**Kick-off: hollow robot joint actuator**

We supply robot joints from a catalogue to university labs and small robot builders. They ask for a compact joint for humanoid limbs, with the drive electronics inside and a clear passage for the limb's cables. Plan for 1,500 a year.

**Output**
- 10 N m rated at 150 rpm, 30 N m peak, 180 rpm top speed, endless rotation. It must hold 5 kg on a 200 mm lever.
- It must bear, one at a time, 2,140 N radially at the output face, 5,100 N axially either way, and 22.8 N m of tilt.
- Backlash: 12 arcmin at most.
- It knows its output angle at power-up without homing, to a resolution of 0.01 degree.
- It need not hold with the power off.

**Room and mass**
- At most 66 mm across and 66 mm long, and at most 550 g.
- A 4.5 mm cable bundle passes straight through the centre.

**What it fits**
- The limb's split aluminium clamp has a 56 mm bore, is 24 mm wide, and takes standard 3 x 3 mm parallel keys, 20 mm long, at 90 degree steps.
- A rear bracket uses twelve M2.5 screws, evenly spaced on a 54 mm circle.
- The driven arm has a 20 mm spigot, 3 mm long, six M4 screws on a 28 mm circle, and two 3 mm dowels on that circle, 120 degrees apart and midway between screws.

**Supply and surroundings**
- 48 V DC, 216 W rated draw, CAN bus in and out. The robot has its own stop contactor.
- Indoors, up to 40 C, protected to IP54. The clamp is the only dependable path for heat.

We have a precision machine shop with turning, milling, grinding and gear cutting. Suppliers cover casting, forging, moulding, sheet work, sintering, heat treatment, plating, printed parts and board assembly.

**Design reasoning**

**Twenty to one in 66 mm**

Rated output is 10 N m x 15.7 rad/s = 157 W. The 5 kg lever needs 5 x 9.81 x 0.2 = 9.8 N m, so it is the rated torque in another form.

A frameless motor of 50 mm with a 16 mm stack gives 0.6 N m, 1.8 peak. Driving the output directly would take 10/0.6, about 17 such stacks, or 267 mm of length. So I need a reducer. At an assumed 85% efficiency the ratio should be 10/(0.6 x 0.85) = 19.6. One planetary stage with an 87-tooth ring would then need a sun of about five teeth, which cannot be cut soundly, let alone bored for cables.

Two stages in one fixed ring do it: suns of 24 and 27 teeth give (1 + 87/24) x (1 + 87/27) = 19.53. Both sums, 87 + 24 and 87 + 27, divide by three, so three planets sit evenly in each stage. The motor turns at 2,929 rpm rated and 3,515 at top speed.

That ratio is a hair short: with the 16 mm stack it would give 0.6 x 19.53 x 0.85 = 9.96 N m, and 29.9 at peak. So the stack is 18 mm, wound for the same speed, and gives 0.675 N m, 2.025 at peak. The output could then reach 0.675 x 19.53 x 0.85 = 11.2 N m, and 33.6 at peak; the drive holds it to 10 and 30, for which the gears are sized.

Length is the next fight. Rotor bearings at each end of the motor would add two 5 mm widths and take 61.5 mm to 71.5. I nest them inside the motor's length, with the rotor hub's web between them. For the output, two 40 x 52 x 7 ball bearings would take 14 mm where one crossed-roller bearing of 40 x 51 x 5 takes 5, and 70.5 mm is again too long.

**Carrying the arm**

A forward pull goes from the flange's shoulder through the bearing to the front ring. At 5,100 N the shoulder, 1.4 mm thick, sees 5,100/(π x 40 x 1.4) = 29 MPa in shear. Eighteen M2 screws of class 12.9 take 283 N each, or 137 MPa on 2.07 mm² before prying. A push goes through the bearing nut's thread to the case. The front ring meets the bearing 0.04 mm before it meets the case, so the outer ring is truly clamped. A radial 2,140 N at the output face acts 5.3 mm from the bearing's middle and adds 11 N m of tilt, half the allowance.

The flange is also the second carrier, with three posts between the planets. At 30 N m each 4 mm planet pin carries 30/(3 x 0.01425) = 702 N. A pin held at one end only would see about 420 MPa and tilt its planet, so a 1.5 mm plate closes the carrier. Flange and plate are reamed together and stay a pair. These planets run on needles, because a 4 x 11 x 4 ball bearing holds only about 350 N at rest. In the first stage the pins carry 169 N, and there ball bearings do.

**Teeth, backlash and a warm case**

Module is 0.5. The second sun's teeth carry 351 N at each planet over 7 mm planets, roughly 300 MPa at the root. Suns and planets are 31CrMoV9, hobbed to size and nitrided: with no quench they keep their shape. The ring is broached in 42CrMo4 already tempered to 30 HRC.

Each tooth is 0.01 mm thin, so each mesh has 0.02 mm of play. That gives 0.02/14.25 = 4.8 arcmin from the second stage and 4.9/4.22 = 1.2 from the first, 6 together. With the planet bearings' play I estimate 9.5. The second sun is splined into the first carrier, which has 0.3 mm of end play and no bearing of its own, so that the three planets share the load.

The steel ring is pressed into an aluminium case. Warmed by 85 C, the case grows about 0.05 mm away from it, and after tolerances the press is only 0.03 to 0.06 mm. Two 2 mm keys back it up, but their 0.06 mm of play at 24.45 mm radius would be 8 arcmin. So the ring goes in wet with retaining compound rated for 175 C. The ring's 28.5 N m reaction loads that bond to only about 0.5 MPa.

**Case and production**

The case is 7075-T6, with a 56 mm waist between 59 mm collars. The bonded stator gives its heat through the case wall to the clamp. If one key took all 30 N m, its keyway flank would see about 42 MPa. At 1,500 a year castings would still need every bearing seat machined, so the round pieces are turned from bar or tube, and milled where they need it. Flat carrier pieces are laser-cut, then reamed. Case, covers, flange and end shield are anodised.

**Cables, sensing and drive**

The limb's cables pass through a 5 mm bore in a steel tube that turns with the output and shields them from the fast rotor. Its rear end carries the output's magnetic disc and the rotor shaft carries another. One board between them reads both absolutely; the output head gives 19 bits, or 0.0007 degree.

The drive board sits under the rear cover, with six 100 V MOSFETs pressed through a silicone pad onto the grooved cover. Surges are clamped at 87 V. The power socket has two 8.5 A ways a pole, 17 A against a 13.5 A peak. The four-way bus socket serves CAN in and out; power branches outside. Motor and thermistor pins plug into the board, so there are no wires inside. There is no brake, since none is asked for. But a raised arm would drop when the supply is cut, so the drive then shorts the motor's windings, its three lower MOSFETs held on by stored charge. How slowly 5 kg sinks, and that the charge outlasts the fall, have to be tested.

**Building it, and getting back in**

The stator is bonded in from behind. The rotor, built on its partition, enters from the front, then the keys and the ring gear; the end shield follows from behind. The first stage, the output stage and the front ring go in from the front. Encoder discs, boards and cover close the rear.

With the cover off, the drive board comes out by screws alone; for the encoder board, the output disc's hub must also be pulled off the tube. To reach the gears, the cover, drive board and output disc's hub come off first, then the front ring. The rotor is trapped behind the bonded ring, and the heat that frees such a bond would soften the 7075-T6 case, so a worn front bearing means a new joint. That buys a stiff, short gearbox, but the brief is silent on repair, so the buyer has yet to be asked.

**Check against the brief**

- Size: met, 59 mm across and 61.5 long against 66 each way.
- Mass: not shown yet. I specify 515 g against 550, but that is my own sum of the pieces and leaves only 6%, so the first unit gets weighed before release.
- Torque: still open. On paper the motor gives 11.2 N m against 10, and 33.6 against 30 at peak, which covers an efficiency down to 10/(0.675 x 19.53) = 76%. Whether 10 N m can be sustained hangs on the heat test, and the teeth's fatigue life has to be worked out. The 5 kg lever, at 9.8 N m, is to be tested.
- Speed: to be tested at 150 and 180 rpm. Endless rotation: met by the joint itself, since nothing stops the output; cables through the bore twist, so with them the robot must limit the turns or add a slip ring.
- Radial load and tilt: to be tested, with bearing life if they are sustained.
- Axial load: to be tested. The front screws' counterbores leave 0.5 mm of wall outside, so I pull-test the first front ring.
- Backlash: to be tested on every unit. I expect a few in a hundred to pass 12 arcmin and need other planets, and about one to have a tight spot.
- Angle at power-up and resolution: to be tested. The read heads' pin-outs and track sizes must be checked against their data sheets before boards are ordered.
- Cable passage: met, 5 mm at its narrowest for the 4.5 mm bundle.
- Clamp, keys, bracket and arm: met. The waist is 56 mm across and 28.7 mm long for the 24 mm clamp, with four 3 x 20 mm keyways at 90 degrees. Twelve M2.5 threads stand on a 54 mm circle. The arm gets a 20 mm socket, 4 deep for its 3 mm spigot, with six M4 threads and two 3 mm dowel holes on 28 mm.
- 48 V supply, CAN and the 216 W draw: to be tested on the first boards.
- Heat at 40 C: to be tested. 216 - 157 = 59 W must leave, mostly through the clamp. A case 85 C warmer would burn a hand, so well before that the drive warns the robot to lower its arm, then cuts its current and shorts the windings, at limits set in this test; a poor clamp then costs torque.
- IP54: missed. The gearbox has lip seals and an O-ring, but the front ring and the cover meet the case without a gasket, so both joints need sealant. The boards have still to be varnished, and the two connector windows in the cover are open. We must supply plugs with rubber collars that seal on the cover's flat face, and move both sockets and their windows inward, since the bus window runs 3 mm over the bevelled edge and a corner of the power window 1.3 mm. The latch notch, the light pipe and the cooling grooves stand in the way, so the cover and the drive board need a new layout around the collars. How the collars seat has to be worked out, then tested with dust and spray.
- 1,500 a year: the processes suit it; not costed.

The model that follows doesn't have the collared plugs, the moved windows or the sealed joints. They hold up its release, and so do the tests of the shorted windings and the heat limits, which spare people harm.

design.py (build123d, millimetres) builds the pieces and their assembly, and ends with product, the parts list, where each made piece names the folder of its shop programs. Its other words: bodies: what moves as one, the first standing still; joins: how the copies of a body hold; joints: a tree, each at 0 in the pose drawn; couples: gears, screws, belts and cables; cables: drawn only; order: each copy with the way it comes from, and how far; show: about six seconds of the product at work; stands: false if it is held, hung or bolted down; mounted: what a wall, door or bench holds; planet: wheels on a carrier; part_of: the larger machine; yearly: how many are made in a year; spec: the ratings, loads, sizes and flows of such a product; drives: what moves each axis; tools: tool points with their payload; tolerances: datums, sizes and fits that matter, by piece. Part 1 of 2:

FILE: design.py
"""Hollow planetary joint actuator, 59 x 61.5: frameless motor, two planetary stages, two encoders and drive in one case."""

import math

from build123d import *


# Outside. Stations (_Z) are heights over the rear cover's face; angles count from the bus window.
LENGTH = 61.5
CASE_D = 59
THROUGH_D = 5
WAIST_D = 56
WAIST_STEP = (CASE_D - WAIST_D) / 2
RIM_Z = 4
CASE_Z = 6.5
REAR_COLLAR_Z = 16
FRONT_COLLAR_Z = 47.7
FRONT_RING_Z = 57
FRONT_FACE_Z = 61
KEYWAYS, KEYWAY_W, KEYWAY_L, KEYWAY_DEPTH, KEYWAY_Z = 4, 3, 20, 1.8, 32  # DIN 6885-1 for a 3 x 3 key
KEYWAY_BREAK = 0.25  # chamfer round each keyway's rim, from the waist's crown
POSE = -30
LEAD_IN = 0.3
EDGE = 0.2
SLIP = 0.02  # comes off a pilot's diameter
LIGHT_PRESS = 0.02
BEARING_PRESS, BEARING_SLIP = 0.01, 0.01

# Rear cover
CAP_D = 40
CAP_T = 3.7
CAP_HOLE_D, CAP_FUNNEL = 5.1, 0.7
COVER_LEDGE_Z, COVER_PILOT_D = 5.1, 49.5
RIM_R = 27
COVER_SCREWS = 6
MOUNT_HOLES, MOUNT_HOLE_D, MOUNT_START = 12, 2.6, 15  # clear M2.5
GROOVE_W, GROOVE_DEPTH, CORNER_R = 2, 2.8, 0.8
GROOVE_R = [10.9 + 3.5 * row for row in range(3)]
GROOVES = [(0, 97, 237), (0, 243, 325), (1, 95, 119), (1, 141, 238), (1, 242, 326), (2, 95, 121), (2, 140, 238), (2, 242, 327)]  # row, from, to
BUS_WINDOW_AT, BUS_WINDOW = (19.8, 0), (6.5, 9)
POWER_AT, POWER_WINDOW, LATCH_NOTCH = (12.1, 10.9), (7.5, 7.7), (3.4, 3.8)
LIGHT_AT, LIGHT_D = (3.9, 14.5), 2

# Metric threads: pitch, tapping drill, clearance hole
THREADS = {1.6: (0.35, 1.25, 1.8), 2: (0.4, 1.6, 2.2), 2.5: (0.45, 2.05, 2.7), 4: (0.7, 3.3, 4.5)}
SUNK_HEADS = {1.6: (3, 0.96), 2: (3.8, 1.2)}  # DIN 965: diameter, height
SUNK_SEATS = {1.6: (1.8, 3.6), 2: (2.4, 4.4)}  # ISO 15065: hole, and the cone's diameter at the face
COVER_SINK_D = 4  # the cover's rim is narrow: its countersinks are cut deeper with a smaller tool
DRILL_POINT = 140
REAM_RUN = 0.7  # drilled on under a blind reamed hole
MOUNT_THREAD, COVER_THREAD = (2.5, 5.5), (2, 4.5)  # size, depth

MAIN_BORE, MAIN_OD, MAIN_W, MAIN_Z = 40, 51, 5, 53.7
MAIN_TOP_Z = MAIN_Z + MAIN_W
MAIN_JOURNAL, MAIN_SEAT_D = MAIN_BORE - SLIP, MAIN_OD + BEARING_SLIP  # the warm flange grows into its play; both rings are clamped by their faces
NIP = 0.04  # the front ring meets the bearing this much before the case; its recess is turned to suit each batch of bearings
FRONT_SCREWS, FRONT_SCREW_R, FRONT_THREAD = 18, 27, (2, 4.6)
FRONT_START, FRONT_SCREW_L, COUNTERBORE_D, COUNTERBORE_DEPTH = 180 / FRONT_SCREWS, 6, 4, 2
NUT_D, NUT_H, NUT_THREAD, NUT_PITCH = 44, 2.6, 39, 0.5
NUT_RELIEF_D, NUT_RELIEF_W = NUT_THREAD - 0.8, 1
SPANNER_HOLES, SPANNER_D, SPANNER_DEPTH, SPANNER_R = 4, 1.2, 1, 20.6
OUT_SEAL_OD, OUT_SEAL_W, SEAL_SQUEEZE = 48, 1.6, 0.2
SHOULDER_D, SHOULDER_T, SHOULDER_ROOT_R = 42.5, 1.4, 0.2
FLANGE_Z = MAIN_Z - SHOULDER_T
OUT_HOLES, OUT_R, OUT_THREAD, OUT_START = 6, 14, (4, 5.8), 30
OUT_DOWEL_D, OUT_DOWEL_DEPTH, OUT_DOWEL_ANGLES = 3, 4, (60, 180)
PILOT_D, PILOT_DEPTH = 20, 4

# Gear train: (1 + 87/24) x (1 + 87/27) = 19.5278
# Such suns and planets are carburised and their flanks finished hard; these are hobbed to size and nitrided, with no quench
MODULE, PRESSURE_ANGLE = 0.5, 20
THINNING = 0.01  # off each tooth: 6 arcmin of backlash at the output, 9.5 with the play of the planets' bearings
RING_SHRINK = 0.01  # what the press takes off the width of the ring's gaps; they are cut wider by as much
RING_TEETH, PLANETS = 87, 3
SUN1_TEETH, SUN1_SHIFT, PLANET1_TEETH, PLANET1_W = 24, 0.53, 31, 4
SUN2_TEETH, PLANET2_TEETH, PLANET2_W = 27, 30, 7
ORBIT1_R = MODULE * (RING_TEETH - PLANET1_TEETH) / 2
ORBIT2_R = MODULE * (RING_TEETH - PLANET2_TEETH) / 2
RATIO1, RATIO2 = 1 + RING_TEETH / SUN1_TEETH, 1 + RING_TEETH / SUN2_TEETH
TRAIN = 30  # where the first planet of each stage stands
PIN_D, PIN2_L, NEEDLE_D = 4, 13.8, 1.5
PIN1_D, PIN1_SEAT_D = PIN_D - BEARING_SLIP, 3.5  # g6, so the inner ring slides on; both ends are stepped down
RACE_D = PIN_D + 2 * NEEDLE_D + BEARING_SLIP  # G6 over a pin of 0 to -0.002: the needles have 0.005 to 0.02 of play
PLANET_BEARING = (PIN_D, 11, PLANET1_W)  # 694; its C3 play of 0.013 to 0.02 loses 0.006 in the planet
WASHER_T, PLANET_WASHER_D, THRUST_D = 0.2, 8, 12
END_PLAY, SUN_PLAY = 0.1, 0.3  # of a planet, and of the floating first carrier; no washer is picked
PLANET_FLOAT, SUN_FLOAT = WASHER_T + END_PLAY / 2, WASHER_T + SUN_PLAY / 2
POST_D, POST_BORE, POCKET_R, POST_START = 39, 16, 9.5, 60
POST_Z = FLANGE_Z - PLANET2_W - 2 * PLANET_FLOAT
POST_SCREW_R, POST_THREAD, POST_DOWEL_R = 12, (2, 5.2), 16.5
DOWEL_D, DOWEL_L = 2.5, 6
PIN2_SEAT_D, DOWEL_SEAT_D = (d - LIGHT_PRESS for d in (PIN_D, DOWEL_D))  # undersize dowel reamers, run through carrier plate and flange together
PLATE_T = 1.5
PLATE_Z = POST_Z - PLATE_T
PIN2_DEPTH = PLATE_Z + PIN2_L - FLANGE_Z
CARRIER_Z, CARRIER_T, LOBE_R, CARRIER_RING_T, CARRIER_RING_BORE = 41, 2, 4.8, 1, 18
PLANET1_Z = CARRIER_Z - PLANET_FLOAT - PLANET1_W
CARRIER_RING_Z = PLANET1_Z - PLANET_FLOAT - CARRIER_RING_T
PLANET2_Z = POST_Z + PLANET_FLOAT
SPLINE_D, SUN_BORE, SUN_BOSS_D = 13.6, 7, 11
SUN2_Z, SUN2_TOP_Z = CARRIER_Z - WASHER_T, FLANGE_Z - SUN_FLOAT
RING_SEAT_D, RING_PRESS, RING_Z, RING_TOP_Z, RING_RECESS_D = 48.5, 0.06, 36.4, MAIN_Z - 0.15, 45  # pressed and bonded, since the warm case grows off the ring
RING_NOSE_D, RING_NOSE_L, TOOTH_ENTRY = 47.5, 1.2, 0.5
RING_TIP_D = MODULE * (RING_TEETH - 1.6)  # shortened tips clear the root fillets of the hobbed planets
RING_BORE, RING_GAP_Z = RING_TIP_D - 0.1, (CARRIER_Z, POST_Z)  # as bored; no teeth between the stages
RING_PINS, RING_PIN_D, RING_PIN_R, RING_PIN_START = 2, 2, 24.45, 90  # keys: they stand in the case before the ring is pressed in
RING_PIN_Z = MAIN_Z - DOWEL_L - END_PLAY
KEY_PLAY, KEY_FLARE, KEY_FLARE_L = 0.06, 0.6, 2

# Motor and rotor
STATOR_D, STATOR_BORE, STACK, STACK_Z, END_TURN = 50, 35, 18, 12.75, 2.25
SLOTS, POLES, AIR_GAP, ROTOR_BORE = 18, 20, 0.4, 29
COIL_R = (18.7, 22.2)
TOOTH_W, COIL_W, YOKE_T, MAGNET_T = 3, 6.2, 1.8, 1.5
COIL_START = 10
GLUE_GAP = 0.04
STACK_TOP_Z, COIL_Z = STACK_Z + STACK, STACK_Z - END_TURN
STATOR_KEY_ANGLE, STATOR_KEY_Z = 150, 10.3  # a pin like the ring gear's, behind a tooth; it sets the motor's terminals over their sockets
TERMINAL_T, TERMINAL_L, PHASE_PIN_D, NTC_PIN_D = 0.8, 4, 1.5, 0.6
RIB_D = 46.5
PARTITION_D, PARTITION_Z, PARTITION_T, PARTITION_RIM_D, PARTITION_HUB_D = 47.5, 34, 0.9, 41, 22
PARTITION_LAND_D = 44.8  # the ring gear stands outside this; within it the rim is sunk clear of the floating first planets
RAMP_Z, RAMP_L = 36, 1.4  # the O-ring passes the keys' seats untouched, and is squeezed on this cone
ORING_CORD, ORING_ROOT_D, ORING_GROOVE_W = 1, 45.9, 1.3
ORING_Z = (PARTITION_Z + RING_Z) / 2
SEAL_D, SEAL_OD, SEAL_W, SEAL_Z = 11, 15, 2, 33.6
SEAL_BOSS_D, SEAL_STOP_D, SEAL_STOP_T = 17, 12, 0.5  # a wall between the seal and the gears
FRONT_BEARING, FRONT_BEARING_Z = (10, 19, 5), 27.2  # 6800
REAR_BEARING, REAR_BEARING_Z = (9, 17, 5), 15.4  # 689
TUBE_BEARING, TUBE_BEARING_Z = (6, 10, 3), 1.2  # MR106
WAVE_OD, WAVE_ID, WAVE_T, WAVE_H = 18.6, 15.3, 0.25, 1  # 1.9 high when free; it presses with 25 N
WAVE_Z = FRONT_BEARING_Z + FRONT_BEARING[2]
SPRING_SHIM = (13, 19, 0.2)  # keeps the wave washer off the aluminium and sets its height
SPRING_SEAT_Z = WAVE_Z + WAVE_H + SPRING_SHIM[2]
HUB_BORE, HUB_PRESS, HUB_BOSS_D, HUB_RIM_D, HUB_RELIEF = 9.5, 0.03, 12, 26.4, 1
HUB_Z, HUB_SEAT_Z, HUB_LIP_D, HUB_LIP_T = 16.2, REAR_BEARING_Z + REAR_BEARING[2], 30.6, 0.8
HUB_HOLES, HUB_HOLE_D, HUB_HOLE_R = 6, 5, 9.6
SHAFT_Z, SHAFT_END_D = 12.5, 8.5
DISC_HUB_PRESS, TUBE_PRESS = 0.04, 0.03  # steel in aluminium: both stay tight when warm, so the encoders keep their zero
REAR_JOURNAL, FRONT_JOURNAL = (bearing[0] + BEARING_PRESS / 2 for bearing in (REAR_BEARING, FRONT_BEARING))  # k5
SUN1_Z, SUN1_TOP_Z = PLANET1_Z - 0.15, CARRIER_Z - SUN_FLOAT
TUBE_D, TUBE_END_D, TUBE_SEAT_D = 6.5, TUBE_BEARING[0], TUBE_BEARING[1] + SLIP
TUBE_JOURNAL, TUBE_PRESS_D = TUBE_END_D - BEARING_SLIP, TUBE_END_D + TUBE_PRESS
TUBE_TOP_Z, TUBE_SHOULDER_Z = LENGTH - PILOT_DEPTH, FLANGE_Z - WASHER_T  # the shoulder clamps the sun's thrust washer to the flange
MOUTH_D, MOUTH_L, TUBE_RAMP_L = 5.5, 0.7, 1
TUBE_SEAL = (TUBE_D, 9, 2)  # a light lip in the first sun keeps grease from creeping along the tube; it runs at 1.1 m/s
GLAND_Z = SUN1_TOP_Z - TUBE_SEAL[2] - EDGE

# Encoders. Each disc has a master and a nonius track; one read head, on its own side of the board, reads both
DISC_BORE, DISC_T, READ_HEAD_H = 10, 1.1, 0.9
INPUT_DISC_D, INPUT_PAIRS, INPUT_POLE, INPUT_TRACKS = 24, 16, 2, 4  # outside, master pole pairs, pole width, track spacing: for the iC-MU200
OUTPUT_DISC_D, OUTPUT_PAIRS, OUTPUT_POLE, OUTPUT_TRACKS, OUTPUT_GAP = 29, 32, 1.28, 3.6, 0.4  # for the iC-MU
INPUT_HEAD_R = INPUT_PAIRS * INPUT_POLE / math.pi - INPUT_TRACKS / 2
OUTPUT_HEAD_R = OUTPUT_PAIRS * OUTPUT_POLE / math.pi - OUTPUT_TRACKS / 2
SENSOR_D, SENSOR_BORE, SENSOR_T, SENSOR_Z, SENSOR_SCREW_R = 33, 7, 0.8, 10.3, 15
OUTPUT_DISC_Z = SENSOR_Z - READ_HEAD_H - OUTPUT_GAP - DISC_T
CUP_D, CUP_T, CUP_SLEEVE_D = 16, 0.6, 11
OUTPUT_HUB_D, OUTPUT_HUB_Z, OUTPUT_HUB_TOP_Z = 12.5, 6.9, 9.9
STACK_ANGLE, STACK_R, STACK_WAYS, STACK_PITCH, STACK_HOLE_D = 7, 15.9, 8, 1.27, 0.65  # the stacking connector stands outside the output disc
TAB_R, TAB_W, NOTCH_R, NOTCH_W, NOTCH_CORNER_R = 17.2, 11, 14.5, 12, 1.1

# End shield and drive board
SHIELD_Z, SHIELD_TOP_Z, SHIELD_LIP_D = 5.5, COIL_Z - 1, 47.9  # 1 mm clear of the windings
RIM_RELIEF_D = 49.7  # between the ears; the land ahead of them is the pilot
DISH_MOUTH_D, DISH_STEP_Z, DISH_D, DISH_OD, DISH_FLOOR_Z, DISH_TOP_Z = 36.8, 8, 33.4, 35.4, SENSOR_Z + SENSOR_T, 12.3
CHAMBER_D, CHAMBER_OD, CHAMBER_Z, SHIELD_HUB_D, SHIELD_BORE = 25.6, 28, 14.5, 20.4, 14.5
SPOKES, SPOKE_START, SPOKE_W, LIP_GAP = 3, 90, 6, 4
WINDOW_BORE, WINDOW_D, WINDOW_CORNER_R = 36.2, 47.2, 1.6
EAR_W, EAR_R, EAR_T, EAR_ROOT_R, EAR_PLAY = 5, 26.1, 1.6, 1.1, 0.1
EAR_SCREW_R, EAR_THREAD = 26.6, (1.6, 4)
DRIVE_D, DRIVE_BORE, DRIVE_T, DRIVE_SCREW_R = 47, 8, 1.2, 20.6
DRIVE_Z = CASE_Z - DRIVE_T
BOARD_SCREW, BOARD_HOLE_D = 1.6, 1.8
PHASE_ANGLES, LEAD_R, PHASE_HOLE_D = (110, 150, 190), 20.8, 2.6
NTC_ANGLE, NTC_PITCH, NTC_HOLE_D = 260, 2, 1.3
RECEPTACLE_H = 2.2
FET, FET_H, FET_R, FET_OFFSET = 3.3, 1, 16.2, 2.3
PAD_R, PAD_ANGLES, PAD_T = (13.5, 19), (93, 207), 0.8
POWER_PITCH, POWER_HOLE_D = 3, 1.1
BUS_AT = (18.1, 1.2)


def tip_d(teeth, shift=0):
    return MODULE * (teeth + 2 + 2 * shift)


def polar(radius, angle):
    return radius * math.cos(math.radians(angle)), radius * math.sin(math.radians(angle))


def spaced(count, start=0):
    return [start + k * 360 / count for k in range(count)]


# Turned sections: corners as (diameter, station, chamfer); a negative chamfer is a radius. The lowest station is the piece's origin.
CASE = [
    (STATOR_D, CASE_Z, LEAD_IN), (CASE_D, CASE_Z, 0.1), (CASE_D, REAR_COLLAR_Z), (WAIST_D, REAR_COLLAR_Z + WAIST_STEP),
    (WAIST_D, FRONT_COLLAR_Z - WAIST_STEP), (CASE_D, FRONT_COLLAR_Z), (CASE_D, FRONT_RING_Z, EDGE),
    (MAIN_SEAT_D, FRONT_RING_Z, LEAD_IN), (MAIN_SEAT_D, MAIN_Z), (RING_SEAT_D, MAIN_Z, LEAD_IN), (RING_SEAT_D, RAMP_Z + RAMP_L),
    (PARTITION_D, RAMP_Z), (PARTITION_D, PARTITION_Z), (RIB_D, PARTITION_Z), (RIB_D, STACK_TOP_Z, EDGE), (STATOR_D, STACK_TOP_Z)]
COVER = [
    (CAP_HOLE_D, 0, CAP_FUNNEL), (CAP_D, 0, -0.8), (CAP_D + 2 * RIM_Z, RIM_Z, -0.8), (CASE_D, RIM_Z, -0.4), (CASE_D, CASE_Z, 0.1),
    (COVER_PILOT_D, CASE_Z, LEAD_IN), (COVER_PILOT_D, COVER_LEDGE_Z), (CAP_D + 2 * COVER_LEDGE_Z - 3, COVER_LEDGE_Z), (CAP_D + 2 * CAP_T - 3, CAP_T),
    (TUBE_SEAT_D, CAP_T, LEAD_IN), (TUBE_SEAT_D, TUBE_BEARING_Z), (8.6, TUBE_BEARING_Z),
    (8.2, TUBE_BEARING_Z - 0.2), (CAP_HOLE_D, TUBE_BEARING_Z - 0.2)]
FRONT_RING = [
    (MAIN_SEAT_D, FRONT_RING_Z, LEAD_IN), (CASE_D, FRONT_RING_Z, EDGE), (CASE_D, FRONT_FACE_Z, EDGE), (NUT_D + 0.6, FRONT_FACE_Z, EDGE),
    (NUT_D + 0.6, MAIN_TOP_Z + OUT_SEAL_W), (OUT_SEAL_OD, MAIN_TOP_Z + OUT_SEAL_W), (OUT_SEAL_OD, MAIN_TOP_Z - NIP, LEAD_IN), (MAIN_SEAT_D, MAIN_TOP_Z - NIP)]
FLANGE = [
    (POST_BORE, POST_Z, EDGE), (POST_D, POST_Z, EDGE), (POST_D, FLANGE_Z), (SHOULDER_D, FLANGE_Z), (SHOULDER_D, MAIN_Z),
    (MAIN_JOURNAL, MAIN_Z, -SHOULDER_ROOT_R), (MAIN_JOURNAL, MAIN_TOP_Z - 0.1, 0.5), (NUT_RELIEF_D, MAIN_TOP_Z - 0.1), (NUT_RELIEF_D, MAIN_TOP_Z - 0.1 + NUT_RELIEF_W),
    (NUT_THREAD, MAIN_TOP_Z - 0.1 + NUT_RELIEF_W), (NUT_THREAD, LENGTH, 0.4), (PILOT_D, LENGTH, LEAD_IN), (PILOT_D, TUBE_TOP_Z),
    (TUBE_END_D, TUBE_TOP_Z), (TUBE_END_D, FLANGE_Z, LEAD_IN), (POST_BORE, FLANGE_Z)]
NUT = [(NUT_THREAD, MAIN_TOP_Z, 0.1), (NUT_D, MAIN_TOP_Z, EDGE), (NUT_D, MAIN_TOP_Z + NUT_H, LEAD_IN), (NUT_THREAD, MAIN_TOP_Z + NUT_H, 0.1)]
RING_BLANK = [
    (RING_BORE, RING_Z), (RING_NOSE_D, RING_Z), (RING_SEAT_D + RING_PRESS, RING_Z + RING_NOSE_L), (RING_SEAT_D + RING_PRESS, RING_TOP_Z, EDGE),
    (RING_RECESS_D, RING_TOP_Z), (RING_RECESS_D, FLANGE_Z), (RING_BORE, FLANGE_Z, TOOTH_ENTRY),
    (RING_BORE, RING_GAP_Z[1]), (RING_RECESS_D, RING_GAP_Z[1]), (RING_RECESS_D, RING_GAP_Z[0]), (RING_BORE, RING_GAP_Z[0], TOOTH_ENTRY)]
SUN2_BLANK = [
    (SUN_BORE, SUN2_Z, 0.1), (SUN_BOSS_D, SUN2_Z), (SUN_BOSS_D, CARRIER_Z), (SPLINE_D, CARRIER_Z, LEAD_IN), (SPLINE_D, CARRIER_Z + CARRIER_T),
    (tip_d(SUN2_TEETH), CARRIER_Z + CARRIER_T), (tip_d(SUN2_TEETH), SUN2_TOP_Z, LEAD_IN), (SUN_BORE, SUN2_TOP_Z, LEAD_IN)]
PLANET1_BLANK, PLANET2_BLANK = (
    [(bore, 0, EDGE), (tip_d(teeth), 0, EDGE), (tip_d(teeth), width, EDGE), (bore, width, EDGE)]
    for bore, teeth, width in ((PLANET_BEARING[1] - BEARING_PRESS, PLANET1_TEETH, PLANET1_W), (RACE_D, PLANET2_TEETH, PLANET2_W)))
PIN1 = [
    (0, CARRIER_RING_Z), (PIN1_SEAT_D + LIGHT_PRESS, CARRIER_RING_Z, 0.15), (PIN1_SEAT_D + LIGHT_PRESS, CARRIER_RING_Z + CARRIER_RING_T), (PIN1_D, CARRIER_RING_Z + CARRIER_RING_T),
    (PIN1_D, CARRIER_Z), (PIN1_SEAT_D + LIGHT_PRESS, CARRIER_Z), (PIN1_SEAT_D + LIGHT_PRESS, CARRIER_Z + CARRIER_T, LEAD_IN), (0, CARRIER_Z + CARRIER_T)]
SHAFT_BLANK = [
    (SUN_BORE, SHAFT_Z), (SHAFT_END_D + DISC_HUB_PRESS, SHAFT_Z, EDGE), (SHAFT_END_D + DISC_HUB_PRESS, REAR_BEARING_Z + 0.1), (REAR_JOURNAL, REAR_BEARING_Z + 0.35),
    (REAR_JOURNAL, HUB_SEAT_Z + 0.1), (HUB_BORE + HUB_PRESS, HUB_SEAT_Z + 0.4), (HUB_BORE + HUB_PRESS, FRONT_BEARING_Z + 0.1), (FRONT_JOURNAL, FRONT_BEARING_Z + 0.35),
    (FRONT_JOURNAL, WAVE_Z), (SEAL_D, WAVE_Z, EDGE), (SEAL_D, SUN1_Z), (tip_d(SUN1_TEETH, SUN1_SHIFT), SUN1_Z, EDGE),
    (tip_d(SUN1_TEETH, SUN1_SHIFT), SUN1_TOP_Z, LEAD_IN), (TUBE_SEAL[1], SUN1_TOP_Z, EDGE), (TUBE_SEAL[1], GLAND_Z), (SUN_BORE, GLAND_Z)]
HUB = [
    (HUB_RIM_D, HUB_Z), (ROTOR_BORE - GLUE_GAP, HUB_Z, LEAD_IN), (ROTOR_BORE - GLUE_GAP, STACK_TOP_Z), (HUB_LIP_D, STACK_TOP_Z),
    (HUB_LIP_D, STACK_TOP_Z + HUB_LIP_T, EDGE), (HUB_RIM_D, STACK_TOP_Z + HUB_LIP_T, EDGE), (HUB_RIM_D, FRONT_BEARING_Z),
    (HUB_BORE, FRONT_BEARING_Z, LEAD_IN), (HUB_BORE, HUB_SEAT_Z), (HUB_RIM_D, HUB_SEAT_Z)]
PARTITION = [
    (FRONT_BEARING[1] + BEARING_SLIP, FRONT_BEARING_Z, LEAD_IN), (PARTITION_HUB_D, FRONT_BEARING_Z, EDGE), (PARTITION_HUB_D, PARTITION_Z, -0.5),
    (PARTITION_D - SLIP, PARTITION_Z, 0.15), (PARTITION_D - SLIP, ORING_Z - ORING_GROOVE_W / 2), (ORING_ROOT_D, ORING_Z - ORING_GROOVE_W / 2),
    (ORING_ROOT_D, ORING_Z + ORING_GROOVE_W / 2), (PARTITION_D - SLIP, ORING_Z + ORING_GROOVE_W / 2), (PARTITION_D - SLIP, RING_Z),
    (PARTITION_LAND_D, RING_Z), (PARTITION_LAND_D, SEAL_Z + SEAL_W + SEAL_STOP_T), (SEAL_STOP_D, SEAL_Z + SEAL_W + SEAL_STOP_T), (SEAL_STOP_D, SEAL_Z + SEAL_W),
    (SEAL_OD, SEAL_Z + SEAL_W), (SEAL_OD, SPRING_SEAT_Z, LEAD_IN), (FRONT_BEARING[1] + BEARING_SLIP, SPRING_SEAT_Z)]
SHIELD = [
    (SHIELD_LIP_D, SHIELD_Z), (COVER_PILOT_D - SLIP, SHIELD_Z, EDGE), (COVER_PILOT_D - SLIP, CASE_Z), (RIM_RELIEF_D, CASE_Z),
    (RIM_RELIEF_D, CASE_Z + EAR_T), (STATOR_D - SLIP, CASE_Z + EAR_T), (STATOR_D - SLIP, SHIELD_TOP_Z, LEAD_IN), (DISH_OD, SHIELD_TOP_Z, -0.4),
    (DISH_OD, DISH_TOP_Z, LEAD_IN), (CHAMBER_OD, DISH_TOP_Z, -0.4), (CHAMBER_OD, REAR_BEARING_Z + 0.1, LEAD_IN), (SHIELD_HUB_D, REAR_BEARING_Z + 0.1, -0.4),
    (SHIELD_HUB_D, HUB_SEAT_Z, EDGE), (REAR_BEARING[1] + BEARING_SLIP, HUB_SEAT_Z, LEAD_IN), (REAR_BEARING[1] + BEARING_SLIP, REAR_BEARING_Z), (SHIELD_BORE, REAR_BEARING_Z),
    (SHIELD_BORE, CHAMBER_Z), (CHAMBER_D, CHAMBER_Z, -0.4), (CHAMBER_D, DISH_FLOOR_Z), (DISH_D, DISH_FLOOR_Z), (DISH_D, DISH_STEP_Z, LEAD_IN),
    (DISH_MOUTH_D, DISH_STEP_Z), (DISH_MOUTH_D, CASE_Z), (SHIELD_LIP_D, CASE_Z)]
TUBE = [
    (MOUTH_D, TUBE_BEARING_Z), (TUBE_JOURNAL, TUBE_BEARING_Z, 0.15), (TUBE_JOURNAL, OUTPUT_HUB_Z - LEAD_IN), (TUBE_PRESS_D, OUTPUT_HUB_Z), (TUBE_PRESS_D, OUTPUT_HUB_TOP_Z),
    (TUBE_D - SEAL_SQUEEZE, OUTPUT_HUB_TOP_Z), (TUBE_D, OUTPUT_HUB_TOP_Z + TUBE_RAMP_L), (TUBE_D, TUBE_SHOULDER_Z), (TUBE_PRESS_D, TUBE_SHOULDER_Z),
    (TUBE_PRESS_D, TUBE_TOP_Z, 0.15), (MOUTH_D, TUBE_TOP_Z), (THROUGH_D, TUBE_TOP_Z - MOUTH_L), (THROUGH_D, TUBE_BEARING_Z + MOUTH_L)]
CUP = [
    (SHAFT_END_D, SHAFT_Z), (DISC_BORE - GLUE_GAP, SHAFT_Z, EDGE), (DISC_BORE - GLUE_GAP, SHAFT_Z + DISC_T), (CUP_D, SHAFT_Z + DISC_T),
    (CUP_D, SHAFT_Z + DISC_T + CUP_T, EDGE), (CUP_SLEEVE_D, SHAFT_Z + DISC_T + CUP_T), (CUP_SLEEVE_D, REAR_BEARING_Z), (SHAFT_END_D, REAR_BEARING_Z, EDGE)]
OUTPUT_HUB = [
    (TUBE_END_D, OUTPUT_HUB_Z), (DISC_BORE - GLUE_GAP, OUTPUT_HUB_Z, LEAD_IN), (DISC_BORE - GLUE_GAP, OUTPUT_DISC_Z + DISC_T),
    (OUTPUT_HUB_D, OUTPUT_DISC_Z + DISC_T), (OUTPUT_HUB_D, OUTPUT_HUB_TOP_Z, EDGE), (TUBE_END_D, OUTPUT_HUB_TOP_Z, 0.05)]


def section(corners):
    """Half section of a turned piece, on Plane.XZ."""
    origin = min(corner[1] for corner in corners)
    with BuildSketch(Plane.XZ) as sketch:
        with BuildLine():
            Polyline([(corner[0] / 2, corner[1] - origin) for corner in corners], close=True)
        make_face()
        for d, z, size in (corner for corner in corners if len(corner) == 3):
            vertex = sketch.vertices().sort_by_distance((d / 2, z - origin, 0))[0]
            chamfer(vertex, size) if size > 0 else fillet(vertex, -size)
    return sketch.sketch


def tooth_arcs(teeth, thickness, inner, outer, ring=False):
    """Involute teeth, the first on +X, as arcs through three points. For a ring these are its gaps."""
    pitch, alpha = MODULE * teeth / 2, math.radians(PRESSURE_ANGLE)
    base = pitch * math.cos(alpha)

    def half(radius):
        roll = math.acos(min(base / radius, 1))
        return math.degrees(thickness / (2 * pitch) + math.tan(alpha) - alpha - math.tan(roll) + roll)

    low, high = (inner, outer - 0.1) if ring else (max(base, inner + 0.15), outer)
    flank = (low, 0.55 * low + 0.45 * high, high)
    arcs = []
    for angle in spaced(teeth):
        up, down = [polar(r, angle - half(r)) for r in flank], [polar(r, angle + half(r)) for r in reversed(flank)]
        arcs += [up, [up[-1], polar(outer, angle), down[0]], down, [down[-1], polar(inner, angle + 180 / teeth), polar(low, angle + 360 / teeth - half(low))]]
    return arcs


def gear_arcs(teeth, shift=0, thinning=THINNING, over=0):
    thickness = MODULE * (math.pi / 2 + 2 * shift * math.tan(math.radians(PRESSURE_ANGLE))) - thinning
    return tooth_arcs(teeth, thickness, tip_d(teeth, shift) / 2 - 2.25 * MODULE, tip_d(teeth, shift) / 2 + over)


def ring_arcs():
    pitch = MODULE * RING_TEETH / 2
    return tooth_arcs(RING_TEETH, MODULE * math.pi / 2 + THINNING + RING_SHRINK, RING_TIP_D / 2, pitch + 1.25 * MODULE, ring=True)


def spline_arcs():
    """The second sun's own teeth, topped, and 0.01 tight on the flanks."""
    return gear_arcs(SUN2_TEETH, thinning=THINNING + 0.01, over=(SPLINE_D - tip_d(SUN2_TEETH)) / 2 + 0.08)


def outline(arcs):
    with BuildSketch() as sketch:
        add(Face(Wire([Edge.make_three_point_arc(*arc) for arc in arcs])))
    return sketch.sketch


def sector(inner, outer, start, end, corner):
    with BuildSketch() as sketch:
        with BuildLine():
            for radius in (inner, outer):
                CenterArc((0, 0), radius, start, end - start)
            for angle in (start, end):
                Line(polar(inner, angle), polar(outer, angle))
        make_face()
        fillet(sketch.vertices(), corner)
    return sketch.sketch


def drill_depth(size, depth):
    """Full-diameter depth of the tapping drill under a blind thread."""
    return depth + 1.8 * THREADS[size][0]


def blind_hole(d, depth, thread=0, thread_depth=0):
    """What a drill, and a tap after it, take out below z = 0."""
    point = d / 2 / math.tan(math.radians(DRILL_POINT / 2))
    mouth = [(d / 2, -thread_depth), (thread / 2, -thread_depth), (thread / 2, 0)] if thread else [(d / 2, -EDGE), (d / 2 + EDGE, 0)]
    with BuildPart() as hole:
        with BuildSketch(Plane.XZ):
            Polygon((0, 0), (0, -depth - point), (d / 2, -depth), *mouth, align=None)
        revolve(axis=Axis.Z)
    return hole.part


def tapped_hole(size, depth):
    return blind_hole(THREADS[size][1], drill_depth(size, depth), size, depth)


def rear(z, radius, angles):
    """Places on a face that looks rearward."""
    return [Location((*polar(radius, angle), z), (180, 0, 0)) for angle in angles]


def front(z, radius, angles):
    return [Pos(*polar(radius, angle), z) for angle in angles]


def sunk_hole(size, depth, tool_d=0):
    """What a clearance drill and a 90 degree countersink take out below z = 0. A tool smaller than the cone leaves a short bore."""
    hole, cone = (d / 2 for d in SUNK_SEATS[size])
    mouth = [(tool_d / 2, tool_d / 2 - cone), (tool_d / 2, 0)] if tool_d else [(cone, 0)]
    with BuildPart() as cut:
        with BuildSketch(Plane.XZ):
            Polygon((0, 0), (0, -depth), (hole, -depth), (hole, hole - cone), *mouth, align=None)
        revolve(axis=Axis.Z)
    return cut.part


def head_depth(size):
    """How far a seated countersunk head lies below the face."""
    return (SUNK_SEATS[size][1] - size) / 2 - SUNK_HEADS[size][1]


def power_window():
    with BuildSketch() as sketch:
        with Locations(POWER_AT):
            Rectangle(*POWER_WINDOW)
            with Locations((0, -(POWER_WINDOW[1] + LATCH_NOTCH[1]) / 2)):
                Rectangle(*LATCH_NOTCH)
        fillet(sketch.vertices(), CORNER_R)
    return sketch.sketch


def bus_window():
    with BuildSketch() as sketch:
        with Locations(BUS_WINDOW_AT):
            RectangleRounded(*BUS_WINDOW, CORNER_R)
    return sketch.sketch


def cooling_groove(row, start, end):
    return sector(GROOVE_R[row] - GROOVE_W / 2, GROOVE_R[row] + GROOVE_W / 2, start, end, CORNER_R)


def shield_windows():
    with BuildSketch() as sketch:
        Circle(WINDOW_D / 2)
        Circle(WINDOW_BORE / 2, mode=Mode.SUBTRACT)
        with PolarLocations(WINDOW_D / 2, SPOKES, SPOKE_START):
            Rectangle(WINDOW_D / 2, SPOKE_W, mode=Mode.SUBTRACT)
        fillet(sketch.vertices(), WINDOW_CORNER_R)
    return sketch.sketch


def shield_notch():
    """Room for the encoder board's tab and the stacking connector; it opens into a window."""
    with BuildSketch() as sketch:
        with PolarLocations((NOTCH_R + LEAD_R) / 2, 1, STACK_ANGLE):
            RectangleRounded(LEAD_R - NOTCH_R, NOTCH_W, NOTCH_CORNER_R)
    return sketch.sketch


def encoder_outline():
    with BuildSketch() as sketch:
        Circle(SENSOR_D / 2)
        with PolarLocations(TAB_R / 2, 1, STACK_ANGLE):
            Rectangle(TAB_R, TAB_W)
        fillet(sketch.vertices(), 0.5)
    return sketch.sketch


def ears(d, width):
    """The end shield's rim with its three ears, or their seat in the case."""
    with BuildSketch() as sketch:
        Circle(d / 2)
        with PolarLocations(EAR_R - 2, SPOKES, SPOKE_START):
            SlotCenterToCenter(4, width)
        fillet(sketch.vertices().filter_by(lambda v: abs(math.hypot(v.X, v.Y) - d / 2) < 1e-3 and v.Y), EAR_ROOT_R)
    return sketch.sketch


def carrier_outline():
    with BuildSketch() as sketch:
        RegularPolygon(ORBIT1_R + 2 * LOBE_R, PLANETS)
        fillet(sketch.vertices(), LOBE_R)
    return sketch.sketch


def make_case():
    height = FRONT_RING_Z - CASE_Z
    with BuildPart() as case:
        revolve(section(CASE), Axis.Z)
        for angle in spaced(KEYWAYS):  # for a 3 mm parallel key in the host's clamp
            for depth, taper in ((KEYWAY_DEPTH, 0), (KEYWAY_BREAK, -45)):
                with BuildSketch(Plane.YZ.rotated((0, 0, angle)).offset(WAIST_D / 2 - depth)):
                    with Locations((0, KEYWAY_Z - CASE_Z)):
                        SlotOverall(KEYWAY_L, KEYWAY_W, rotation=90)
                extrude(amount=depth + 0.1, taper=taper, mode=Mode.SUBTRACT)
        extrude(ears(STATOR_D, EAR_W + EAR_PLAY), EAR_T, dir=(0, 0, 1), mode=Mode.SUBTRACT)
        for thread, places in (
                (MOUNT_THREAD, rear(0, RIM_R, spaced(MOUNT_HOLES, MOUNT_START))),
                (COVER_THREAD, rear(0, RIM_R, spaced(COVER_SCREWS))),
                (EAR_THREAD, rear(EAR_T, EAR_SCREW_R, spaced(SPOKES, SPOKE_START))),
                (FRONT_THREAD, front(height, FRONT_SCREW_R, spaced(FRONT_SCREWS, FRONT_START)))):
            hole = tapped_hole(*thread)
            with Locations(*places):
                add(hole, mode=Mode.SUBTRACT)
        with BuildSketch():  # groove for the stator's key
            with PolarLocations(STATOR_D / 2, 1, STATOR_KEY_ANGLE):
                Circle((RING_PIN_D + KEY_PLAY) / 2)
        extrude(amount=STATOR_KEY_Z + DOWEL_L + END_PLAY - CASE_Z, mode=Mode.SUBTRACT)
        with BuildSketch(Plane.XY.offset(MAIN_Z - CASE_Z)):  # seats that hold the ring gear's keys by more than half
            with PolarLocations(RING_PIN_R, RING_PINS, TRAIN + RING_PIN_START):
                Circle(RING_PIN_D / 2)
        extrude(amount=RING_PIN_Z - MAIN_Z, mode=Mode.SUBTRACT)
    return case.part


def make_rear_cover():
    screw_hole = sunk_hole(COVER_THREAD[0], CASE_Z - RIM_Z, COVER_SINK_D)
    with BuildPart() as cover:
        revolve(section(COVER), Axis.Z)
        for groove in GROOVES:
            extrude(cooling_groove(*groove), GROOVE_DEPTH, dir=(0, 0, 1), mode=Mode.SUBTRACT)
        for window in (bus_window(), power_window()):
            extrude(window, CASE_Z, dir=(0, 0, 1), mode=Mode.SUBTRACT)
        with Locations(LIGHT_AT):
            Hole(LIGHT_D / 2)
        with PolarLocations(RIM_R, MOUNT_HOLES, MOUNT_START):
            Hole(MOUNT_HOLE_D / 2)
        with Locations(*rear(RIM_Z, RIM_R, spaced(COVER_SCREWS))):
            add(screw_hole, mode=Mode.SUBTRACT)
    return cover.part


def make_front_ring():
    height = FRONT_FACE_Z - FRONT_RING_Z
    with BuildPart() as ring:
        revolve(section(FRONT_RING), Axis.Z)
        with Locations(*front(height, FRONT_SCREW_R, spaced(FRONT_SCREWS, FRONT_START))):
            CounterBoreHole(THREADS[FRONT_THREAD[0]][2] / 2, COUNTERBORE_D / 2, COUNTERBORE_DEPTH)
    return ring.part


def make_output_flange():
    """Output face and second carrier in one: three posts stand between the planets"""
    floor, height = FLANGE_Z - POST_Z, LENGTH - POST_Z
    with BuildPart() as flange:
        revolve(section(FLANGE), Axis.Z)
        with BuildSketch():
            with PolarLocations(ORBIT2_R, PLANETS):
                Circle(POCKET_R)
        extrude(amount=floor, mode=Mode.SUBTRACT)
        for hole, places in (
                (blind_hole(PIN2_SEAT_D, PIN2_DEPTH + REAM_RUN), rear(floor, ORBIT2_R, spaced(PLANETS))),
                (blind_hole(DOWEL_SEAT_D, DOWEL_L - PLATE_T + REAM_RUN), rear(0, POST_DOWEL_R, spaced(PLANETS, POST_START))),
                (tapped_hole(*POST_THREAD), rear(0, POST_SCREW_R, spaced(PLANETS, POST_START))),
                (tapped_hole(*OUT_THREAD), front(height, OUT_R, spaced(OUT_HOLES, OUT_START))),
                (blind_hole(OUT_DOWEL_D, OUT_DOWEL_DEPTH + REAM_RUN), front(height, OUT_R, OUT_DOWEL_ANGLES))):
            with Locations(*places):
                add(hole, mode=Mode.SUBTRACT)
    return flange.part


def make_bearing_nut():
    """Clamps the main bearing's inner ring; the output seal runs on it. From quenched and tempered tube, nickel plated"""
    hole = blind_hole(SPANNER_D, SPANNER_DEPTH)
    with BuildPart() as nut:
        revolve(section(NUT), Axis.Z)
        with Locations(*front(NUT_H, SPANNER_R, spaced(SPANNER_HOLES))):
            add(hole, mode=Mode.SUBTRACT)
    return nut.part


def make_carrier_plate():
    """Closes the second carrier and holds the rear ends of its pins. It is reamed on its own flange, and stays with it"""
    screw_hole = sunk_hole(POST_THREAD[0], PLATE_T)
    with BuildPart() as plate:
        with BuildSketch():
            Circle(POST_D / 2)
            Circle(POST_BORE / 2, mode=Mode.SUBTRACT)
        extrude(amount=PLATE_T)
        with PolarLocations(ORBIT2_R, PLANETS):
            Hole(PIN2_SEAT_D / 2)
        with PolarLocations(POST_DOWEL_R, PLANETS, POST_START):
            Hole(DOWEL_SEAT_D / 2)
        with Locations(*rear(0, POST_SCREW_R, spaced(PLANETS, POST_START))):
            add(screw_hole, mode=Mode.SUBTRACT)
    return plate.part


def make_ring_gear():
    """Shared by both stages. Such rings are skived and nitrided; this one is broached in quenched and tempered tube, and sees no heat after"""
    height = RING_TOP_Z - RING_Z
    with BuildPart() as ring:
        revolve(section(RING_BLANK), Axis.Z)
        extrude(outline(ring_arcs()), height, dir=(0, 0, 1), mode=Mode.SUBTRACT)
        for angle in spaced(RING_PINS, RING_PIN_START):  # key grooves from end to end, flared where they meet the keys
            for z, play in ((0, KEY_FLARE), (KEY_FLARE_L, KEY_PLAY), (height, KEY_PLAY)):
                with BuildSketch(Plane.XY.offset(z)):
                    with PolarLocations(RING_PIN_R - KEY_PLAY, 1, angle):
                        SlotCenterToCenter(play, RING_PIN_D, rotation=90)
            loft(ruled=True, mode=Mode.SUBTRACT)
    return ring.part


def hobbed(blank, teeth, shift=0):
    with BuildPart() as gear:
        revolve(section(blank), Axis.Z)
        extrude(outline(gear_arcs(teeth, shift, over=0.05)), LENGTH, both=True, mode=Mode.INTERSECT)
    return gear.part


def make_second_sun():
    """The rear end of its teeth is the spline that takes the first carrier; a ground boss bears on the first sun"""
    return hobbed(SUN2_BLANK, SUN2_TEETH)


def make_second_planet():
    return hobbed(PLANET2_BLANK, PLANET2_TEETH)


def make_first_planet():
    return hobbed(PLANET1_BLANK, PLANET1_TEETH)


def make_rotor_shaft():
    """Hollow, with the first sun cut on its front end and a straight knurl under the hub"""
    return hobbed(SHAFT_BLANK, SUN1_TEETH, SUN1_SHIFT)


def make_first_carrier():
    with BuildPart() as carrier:
        extrude(carrier_outline(), CARRIER_T, dir=(0, 0, 1))
        extrude(outline(spline_arcs()).rotate(Axis.Z, 180 / SUN2_TEETH), CARRIER_T, dir=(0, 0, 1), mode=Mode.SUBTRACT)
        with PolarLocations(ORBIT1_R, PLANETS):
            Hole(PIN1_SEAT_D / 2)
    return carrier.part


def make_carrier_ring():
    """Ties the free ends of the first stage's pins and keeps its planets on"""
    with BuildPart() as ring:
        extrude(carrier_outline(), CARRIER_RING_T, dir=(0, 0, 1))
        Hole(CARRIER_RING_BORE / 2)
        with PolarLocations(ORBIT1_R, PLANETS):
            Hole(PIN1_SEAT_D / 2)
    return ring.part


def make_first_pin():
    """Its shoulders hold carrier and ring apart, and so set the planet's end play"""
    with BuildPart() as pin:
        revolve(section(PIN1), Axis.Z)
    return pin.part


def make_rotor_hub():
    with BuildPart() as hub:
        revolve(section(HUB), Axis.Z)
        for z in (HUB_SEAT_Z, FRONT_BEARING_Z - HUB_RELIEF):  # only the boss touches the inner rings
            with BuildSketch(Plane.XY.offset(z - HUB_Z)):
                Circle(HUB_RIM_D / 2)
                Circle(HUB_BOSS_D / 2, mode=Mode.SUBTRACT)
            extrude(amount=HUB_RELIEF, mode=Mode.SUBTRACT)
        with PolarLocations(HUB_HOLE_R, HUB_HOLES):
            Hole(HUB_HOLE_D / 2)
    return hub.part


def make_partition():
    with BuildPart() as partition:
        revolve(section(PARTITION), Axis.Z)
        with BuildSketch(Plane.XY.offset(PARTITION_Z + PARTITION_T - FRONT_BEARING_Z)):  # room for the carrier ring
            Circle(PARTITION_RIM_D / 2)
            Circle(SEAL_BOSS_D / 2, mode=Mode.SUBTRACT)
        extrude(amount=RING_Z - PARTITION_Z, mode=Mode.SUBTRACT)
    return partition.part


def make_end_shield():
    """Carries the rear rotor bearing and both boards, and centres the cover"""
    face = CASE_Z - SHIELD_Z
    screw_hole = sunk_hole(EAR_THREAD[0], EAR_T)
    with BuildPart() as shield:
        revolve(section(SHIELD), Axis.Z)
        with BuildSketch(Plane.XY.offset(face)):
            add(ears(RIM_RELIEF_D, EAR_W))
            Circle(WINDOW_D / 2, mode=Mode.SUBTRACT)
        extrude(amount=EAR_T)
        with BuildSketch():  # the lip is open beside each screw, for the driver
            with PolarLocations(STATOR_D / 2, SPOKES, SPOKE_START):
                Rectangle(LIP_GAP, LIP_GAP)
        extrude(amount=face, mode=Mode.SUBTRACT)
        extrude(shield_windows(), SHIELD_TOP_Z - SHIELD_Z, dir=(0, 0, 1), mode=Mode.SUBTRACT)
        extrude(shield_notch(), DISH_TOP_Z - SHIELD_Z, dir=(0, 0, 1), mode=Mode.SUBTRACT)
        with Locations(*rear(face, EAR_SCREW_R, spaced(SPOKES, SPOKE_START))):
            add(screw_hole, mode=Mode.SUBTRACT)
        for radius in (DRIVE_SCREW_R, SENSOR_SCREW_R):
            with PolarLocations(radius, SPOKES, SPOKE_START):
                Hole(BOARD_SCREW / 2)
    return shield.part


def make_centre_tube():
    """Turns with the output and guards the host's cables from the rotor shaft; hard and ground under its seal."""
    with BuildPart() as tube:
        revolve(section(TUBE), Axis.Z)
    return tube.part


def make_encoder_hub():
    with BuildPart() as hub:
        revolve(section(CUP), Axis.Z)
    return hub.part


def make_output_hub():
    with BuildPart() as hub:  # carries the output disc on the centre tube
        revolve(section(OUTPUT_HUB), Axis.Z)
    return hub.part


PHASE_PINS = [polar(LEAD_R, angle) for angle in PHASE_ANGLES]
POWER_PINS = [(POWER_AT[0] + x * POWER_PITCH / 2, POWER_AT[1] + y * POWER_PITCH / 2) for y in (1, -1) for x in (-1, 1)]
NTC_PINS = [polar(LEAD_R + side * NTC_PITCH / 2, NTC_ANGLE) for side in (-1, 1)]

def make_drive_board():
    with BuildPart() as board:
        with BuildSketch():
            Circle(DRIVE_D / 2)
            Circle(DRIVE_BORE / 2, mode=Mode.SUBTRACT)
        extrude(amount=DRIVE_T)
        with PolarLocations(DRIVE_SCREW_R, SPOKES, SPOKE_START):
            Hole(BOARD_HOLE_D / 2)
        for d, places in ((PHASE_HOLE_D, PHASE_PINS), (NTC_HOLE_D, NTC_PINS), (POWER_HOLE_D, POWER_PINS)):
            with Locations(*places):
                Hole(d / 2)
    return board.part


def make_encoder_board():
    with BuildPart() as board:
        extrude(encoder_outline(), SENSOR_T, dir=(0, 0, 1))
        Hole(SENSOR_BORE / 2)
        with PolarLocations(SENSOR_SCREW_R, SPOKES, SPOKE_START):
            Hole(BOARD_HOLE_D / 2)
        with PolarLocations(STACK_R, 1, STACK_ANGLE):
            with GridLocations(0, STACK_PITCH, 1, STACK_WAYS):
                Hole(STACK_HOLE_D / 2)
    return board.part


def pad_outline():
    return sector(*PAD_R, *PAD_ANGLES, 1.5)


def make_thermal_pad():
    with BuildPart() as pad:  # squeezed 0.2 between the MOSFETs and the grooved plate
        extrude(pad_outline(), PAD_T, dir=(0, 0, 1))
    return pad.part


# Bought pieces


def turned(*corners):
    with BuildPart() as piece:
        revolve(section(corners), Axis.Z)
    return piece.part


def make_ring(bore, od, width):
    return turned((bore, 0), (od, 0), (od, width), (bore, width))


def make_shim(bore, od, width):
    return make_ring(bore, od - 0.2, width)  # the outside is d12


def ball_track(bore, od, width, play):
    with BuildPart() as track:
        with Locations((0, 0, width / 2)):
            Torus((bore + od) / 4, 0.14 * (od - bore) + play)
    return track.part


def make_inner_ring(bore, od, width):
    """Ball bearing; the row of balls is drawn as a bead on the inner ring."""
    land, balls = bore + 0.3 * (od - bore), ball_track(bore, od, width, 0)
    with BuildPart() as ring:
        revolve(section([(bore, 0, 0.15), (land, 0), (land, width), (bore, width, 0.15)]), Axis.Z)
        add(balls)
    return ring.part


def make_outer_ring(bore, od, width):
    """With its shields, which lie 0.15 below the faces."""
    land, rim, balls = bore + 0.42 * (od - bore), bore + 0.76 * (od - bore), ball_track(bore, od, width, 0.01)
    with BuildPart() as ring:
        revolve(section([(land, 0.15), (rim, 0.15), (rim, 0), (od, 0, EDGE), (od, width, EDGE), (rim, width), (rim, width - 0.15), (land, width - 0.15)]), Axis.Z)
        add(balls, mode=Mode.SUBTRACT)
    return ring.part


def make_main_ring(outer):
    """Crossed-roller bearing; the row of rollers is drawn as a ridge on the inner ring."""
    pitch, half, mid = (MAIN_BORE + MAIN_OD) / 2, 1.4, MAIN_W / 2
    if outer:
        return turned((pitch + 0.5, 0), (MAIN_OD, 0, EDGE), (MAIN_OD, MAIN_W, EDGE), (pitch + 0.5, MAIN_W),
                      (pitch + 0.5, mid + half - 0.23), (pitch + 2 * half + 0.04, mid), (pitch + 0.5, mid - half + 0.23))
    return turned((MAIN_BORE, 0, EDGE), (pitch - 0.5, 0), (pitch - 0.5, mid - half), (pitch, mid - half), (pitch + 2 * half, mid),
                  (pitch, mid + half), (pitch - 0.5, mid + half), (pitch - 0.5, MAIN_W), (MAIN_BORE, MAIN_W, EDGE))


def make_lip_seal(shaft, od, width):
    """Its lip faces -Z; lip and rubber jacket are drawn free, into the shaft and the seat."""
    lip, jacket, wall = shaft - SEAL_SQUEEZE, od + SEAL_SQUEEZE, od - shaft
    return turned((od - 0.3 * wall, 0), (jacket, 0, EDGE), (jacket, width, EDGE), (shaft + 0.175 * wall, width), (lip, 0.6), (lip, 0.4),
                  (shaft + 0.175 * wall, 0.2), (shaft + 0.35 * wall, width - 0.5), (od - 0.3 * wall, width - 0.5))


def make_o_ring(inner, outer):
    """Drawn with its full cord, midway in a gland between two diameters."""
    with BuildPart() as ring:
        Torus((inner + outer) / 4, ORING_CORD / 2)
    return ring.part


def make_wave_washer():
    def wave(radius):
        rise = (WAVE_H - WAVE_T) / 2
        return Edge.make_spline([(*polar(radius, angle), rise + rise * math.cos(math.radians(3 * angle))) for angle in spaced(36)], periodic=True)

    with BuildPart() as washer:
        extrude(Face.make_surface_from_curves(wave(WAVE_ID / 2), wave(WAVE_OD / 2)), WAVE_T, dir=(0, 0, 1))
    return washer.part


def make_needle_cage(width):
    middle = (PIN_D + RACE_D) / 4
    with BuildPart() as cage:
        with Locations((0, 0, width / 2)):
            Cylinder(middle + 0.4, width - 0.05)
            Cylinder(middle - 0.4, width, mode=Mode.SUBTRACT)
            with PolarLocations(middle, 9):
                Cylinder(NEEDLE_D / 2, width - 1.2)
    return cage.part


def make_dowel(d, length):
    return turned((0, 0), (d, 0, EDGE), (d, length, EDGE), (0, length))


def cross_recess(size):
    with BuildPart() as recess:
        with BuildSketch(Plane.XZ):
            Polygon((-0.5 * size, 0), (-0.15 * size, -0.5 * size), (0.15 * size, -0.5 * size), (0.5 * size, 0), align=None)
        wing = extrude(amount=0.11 * size, both=True)
        add(wing, rotation=(0, 0, 90))
    return recess.part


def make_sunk_screw(size, length):
    (head, height), recess = SUNK_HEADS[size], cross_recess(size)
    with BuildPart() as screw:
        with BuildSketch(Plane.XZ):
            Polygon((0, 0), (0, -length), (size / 2 - EDGE, -length), (size / 2, EDGE - length), (size / 2, -height),
                    (head / 2, (head - size) / 2 - height), (head / 2, 0), align=None)
        revolve(axis=Axis.Z)
        add(recess, mode=Mode.SUBTRACT)
    return screw.part


def make_pan_screw(size, length, head, height):
    recess = cross_recess(size)
    with BuildPart() as screw:
        with BuildSketch(Plane.XZ):
            Polygon((0, -length), (size / 2 - EDGE, -length), (size / 2, EDGE - length), (size / 2, 0), (head / 2, 0), (head / 2, 0.45 * height),
                    (0.62 * size, height), (0, height), align=None)
        revolve(axis=Axis.Z)
        with Locations((0, 0, height)):
            add(recess, mode=Mode.SUBTRACT)
    return screw.part


def make_cap_screw(size, length, head, key):
    with BuildPart() as screw:
        with BuildSketch(Plane.XZ):
            Polygon((0, -length), (size / 2 - EDGE, -length), (size / 2, EDGE - length), (size / 2, 0), (head / 2, 0), (head / 2, 0.9 * size),
                    (head / 2 - 0.1, size), (0, size), align=None)
        revolve(axis=Axis.Z)
        with BuildSketch(Plane.XY.offset(size)):
            RegularPolygon(key / 2, 6, major_radius=False)
        extrude(amount=-0.55 * size, mode=Mode.SUBTRACT)
    return screw.part


def make_stator_stack():
    with BuildPart() as stack:
        revolve(section([(STATOR_D - 2 * YOKE_T, 0), (STATOR_D - GLUE_GAP, 0, EDGE), (STATOR_D - GLUE_GAP, STACK, EDGE), (STATOR_D - 2 * YOKE_T, STACK)]), Axis.Z)
        with BuildSketch():
            Circle(STATOR_BORE / 2 + 0.8)
            with PolarLocations(STATOR_BORE / 2, SLOTS, COIL_START + 180 / SLOTS):
                Rectangle(3, 1.2, mode=Mode.SUBTRACT)
            with PolarLocations(sum(COIL_R) / 2, SLOTS, COIL_START):
                Rectangle(6.4, TOOTH_W)
            Circle(STATOR_BORE / 2, mode=Mode.SUBTRACT)
        extrude(amount=STACK)
        with PolarLocations(STATOR_D / 2, 1, STATOR_KEY_ANGLE):
            Hole((RING_PIN_D + GLUE_GAP) / 2)
    return stack.part


def make_stator_coils():
    with BuildPart() as coils:
        for angle in spaced(SLOTS, COIL_START):
            with BuildSketch(Plane.YZ.rotated((0, 0, angle)).offset(COIL_R[0])):
                with Locations((0, STACK / 2)):
                    RectangleRounded(COIL_W, STACK + 2 * END_TURN, 1.8)
                    Rectangle(TOOTH_W, STACK, mode=Mode.SUBTRACT)
            extrude(amount=COIL_R[1] - COIL_R[0])
    return coils.part


def make_terminal_ring():
    """Moulded over the bars that join the coils; its five pointed pins plug into the drive board. z = 0 is its rear face."""
    with BuildPart() as ring:
        with BuildSketch():
            Circle(COIL_R[1])
            Circle(COIL_R[0], mode=Mode.SUBTRACT)
        extrude(amount=TERMINAL_T)
        for d, places in ((PHASE_PIN_D, PHASE_PINS), (NTC_PIN_D, NTC_PINS)):
            with BuildSketch():
                with Locations(*places):
                    Circle(d / 2)
            extrude(amount=-TERMINAL_L)
            chamfer(ring.edges(Select.LAST).group_by(Axis.Z)[0], 0.3 * d)
    return ring.part


def make_receptacle(pin, hole):
    """A turned sleeve with a spring contact and a funnel, soldered into a plated hole; z = 0 is the board's rear face."""
    shank, collar, top = hole - 0.1, hole + 0.4, DRIVE_T + RECEPTACLE_H
    return turned((pin, 0), (shank, 0), (shank, DRIVE_T), (collar, DRIVE_T), (collar, top), (pin, top, 0.4))


def make_pin_header():
    """z = 0 is the board's face: tails below, body and pins above."""
    with BuildPart() as header:
        with BuildSketch():
            Rectangle(2.1, STACK_WAYS * STACK_PITCH)
        extrude(amount=1.5)
        with BuildSketch(Plane.XY.offset(-SENSOR_T - 0.6)):
            with GridLocations(0, STACK_PITCH, 1, STACK_WAYS):
                Rectangle(0.4, 0.4)
        extrude(amount=SENSOR_T + 4)
    return header.part


def make_socket_strip():
    with BuildPart() as socket:
        with BuildSketch():
            Rectangle(1.8, STACK_WAYS * STACK_PITCH + 0.4)
        extrude(amount=RECEPTACLE_H)
        with BuildSketch(Plane.XY.offset(RECEPTACLE_H)):
            with GridLocations(0, STACK_PITCH, 1, STACK_WAYS):
                Rectangle(0.4, 0.4)
        extrude(amount=0.2 - RECEPTACLE_H, mode=Mode.SUBTRACT)
    return socket.part


def make_magnet_rotor():
    outer = STATOR_BORE / 2 - AIR_GAP
    with BuildPart() as rotor:
        revolve(section([(ROTOR_BORE, 0), (2 * outer, 0), (2 * outer, STACK), (ROTOR_BORE, STACK, EDGE)]), Axis.Z)
        with BuildSketch():
            with PolarLocations(outer, POLES):
                Rectangle(2 * MAGNET_T, 0.7)
        extrude(amount=STACK, mode=Mode.SUBTRACT)
    return rotor.part


def make_block(length, width, height):
    with BuildPart() as block:
        with BuildSketch():
            Rectangle(length, width)
        extrude(amount=height)
    return block.part


def make_power_socket():
    """Four keyed ways on a 3 mm grid, with a latch ramp; z = 0 is the board's face."""
    width, depth, height = POWER_WINDOW[0] - 0.4, POWER_WINDOW[1] - 0.4, DRIVE_Z - 0.3
    with BuildPart() as socket:
        with BuildSketch():
            RectangleRounded(width, depth, CORNER_R - 0.1)
        extrude(amount=height)
        with BuildSketch(Plane.XY.offset(height)) as ways:
            with GridLocations(POWER_PITCH, POWER_PITCH, 2, 2):
                Rectangle(2.3, 2.3)
            chamfer(ways.vertices().group_by(Axis.Y)[0], 0.6)
        extrude(amount=1 - height, mode=Mode.SUBTRACT)
        with BuildSketch(Plane.XY.offset(-DRIVE_T - 0.6)):
            with GridLocations(POWER_PITCH, POWER_PITCH, 2, 2):
                Rectangle(0.64, 0.64)
        extrude(amount=DRIVE_T + height)
        with BuildSketch(Plane.YZ):
            Polygon((depth / 2, height - 2.5), (depth / 2 + 1.2, height - 2.5), (depth / 2, height - 0.3), align=None)
        extrude(amount=0.7, both=True)
    return socket.part
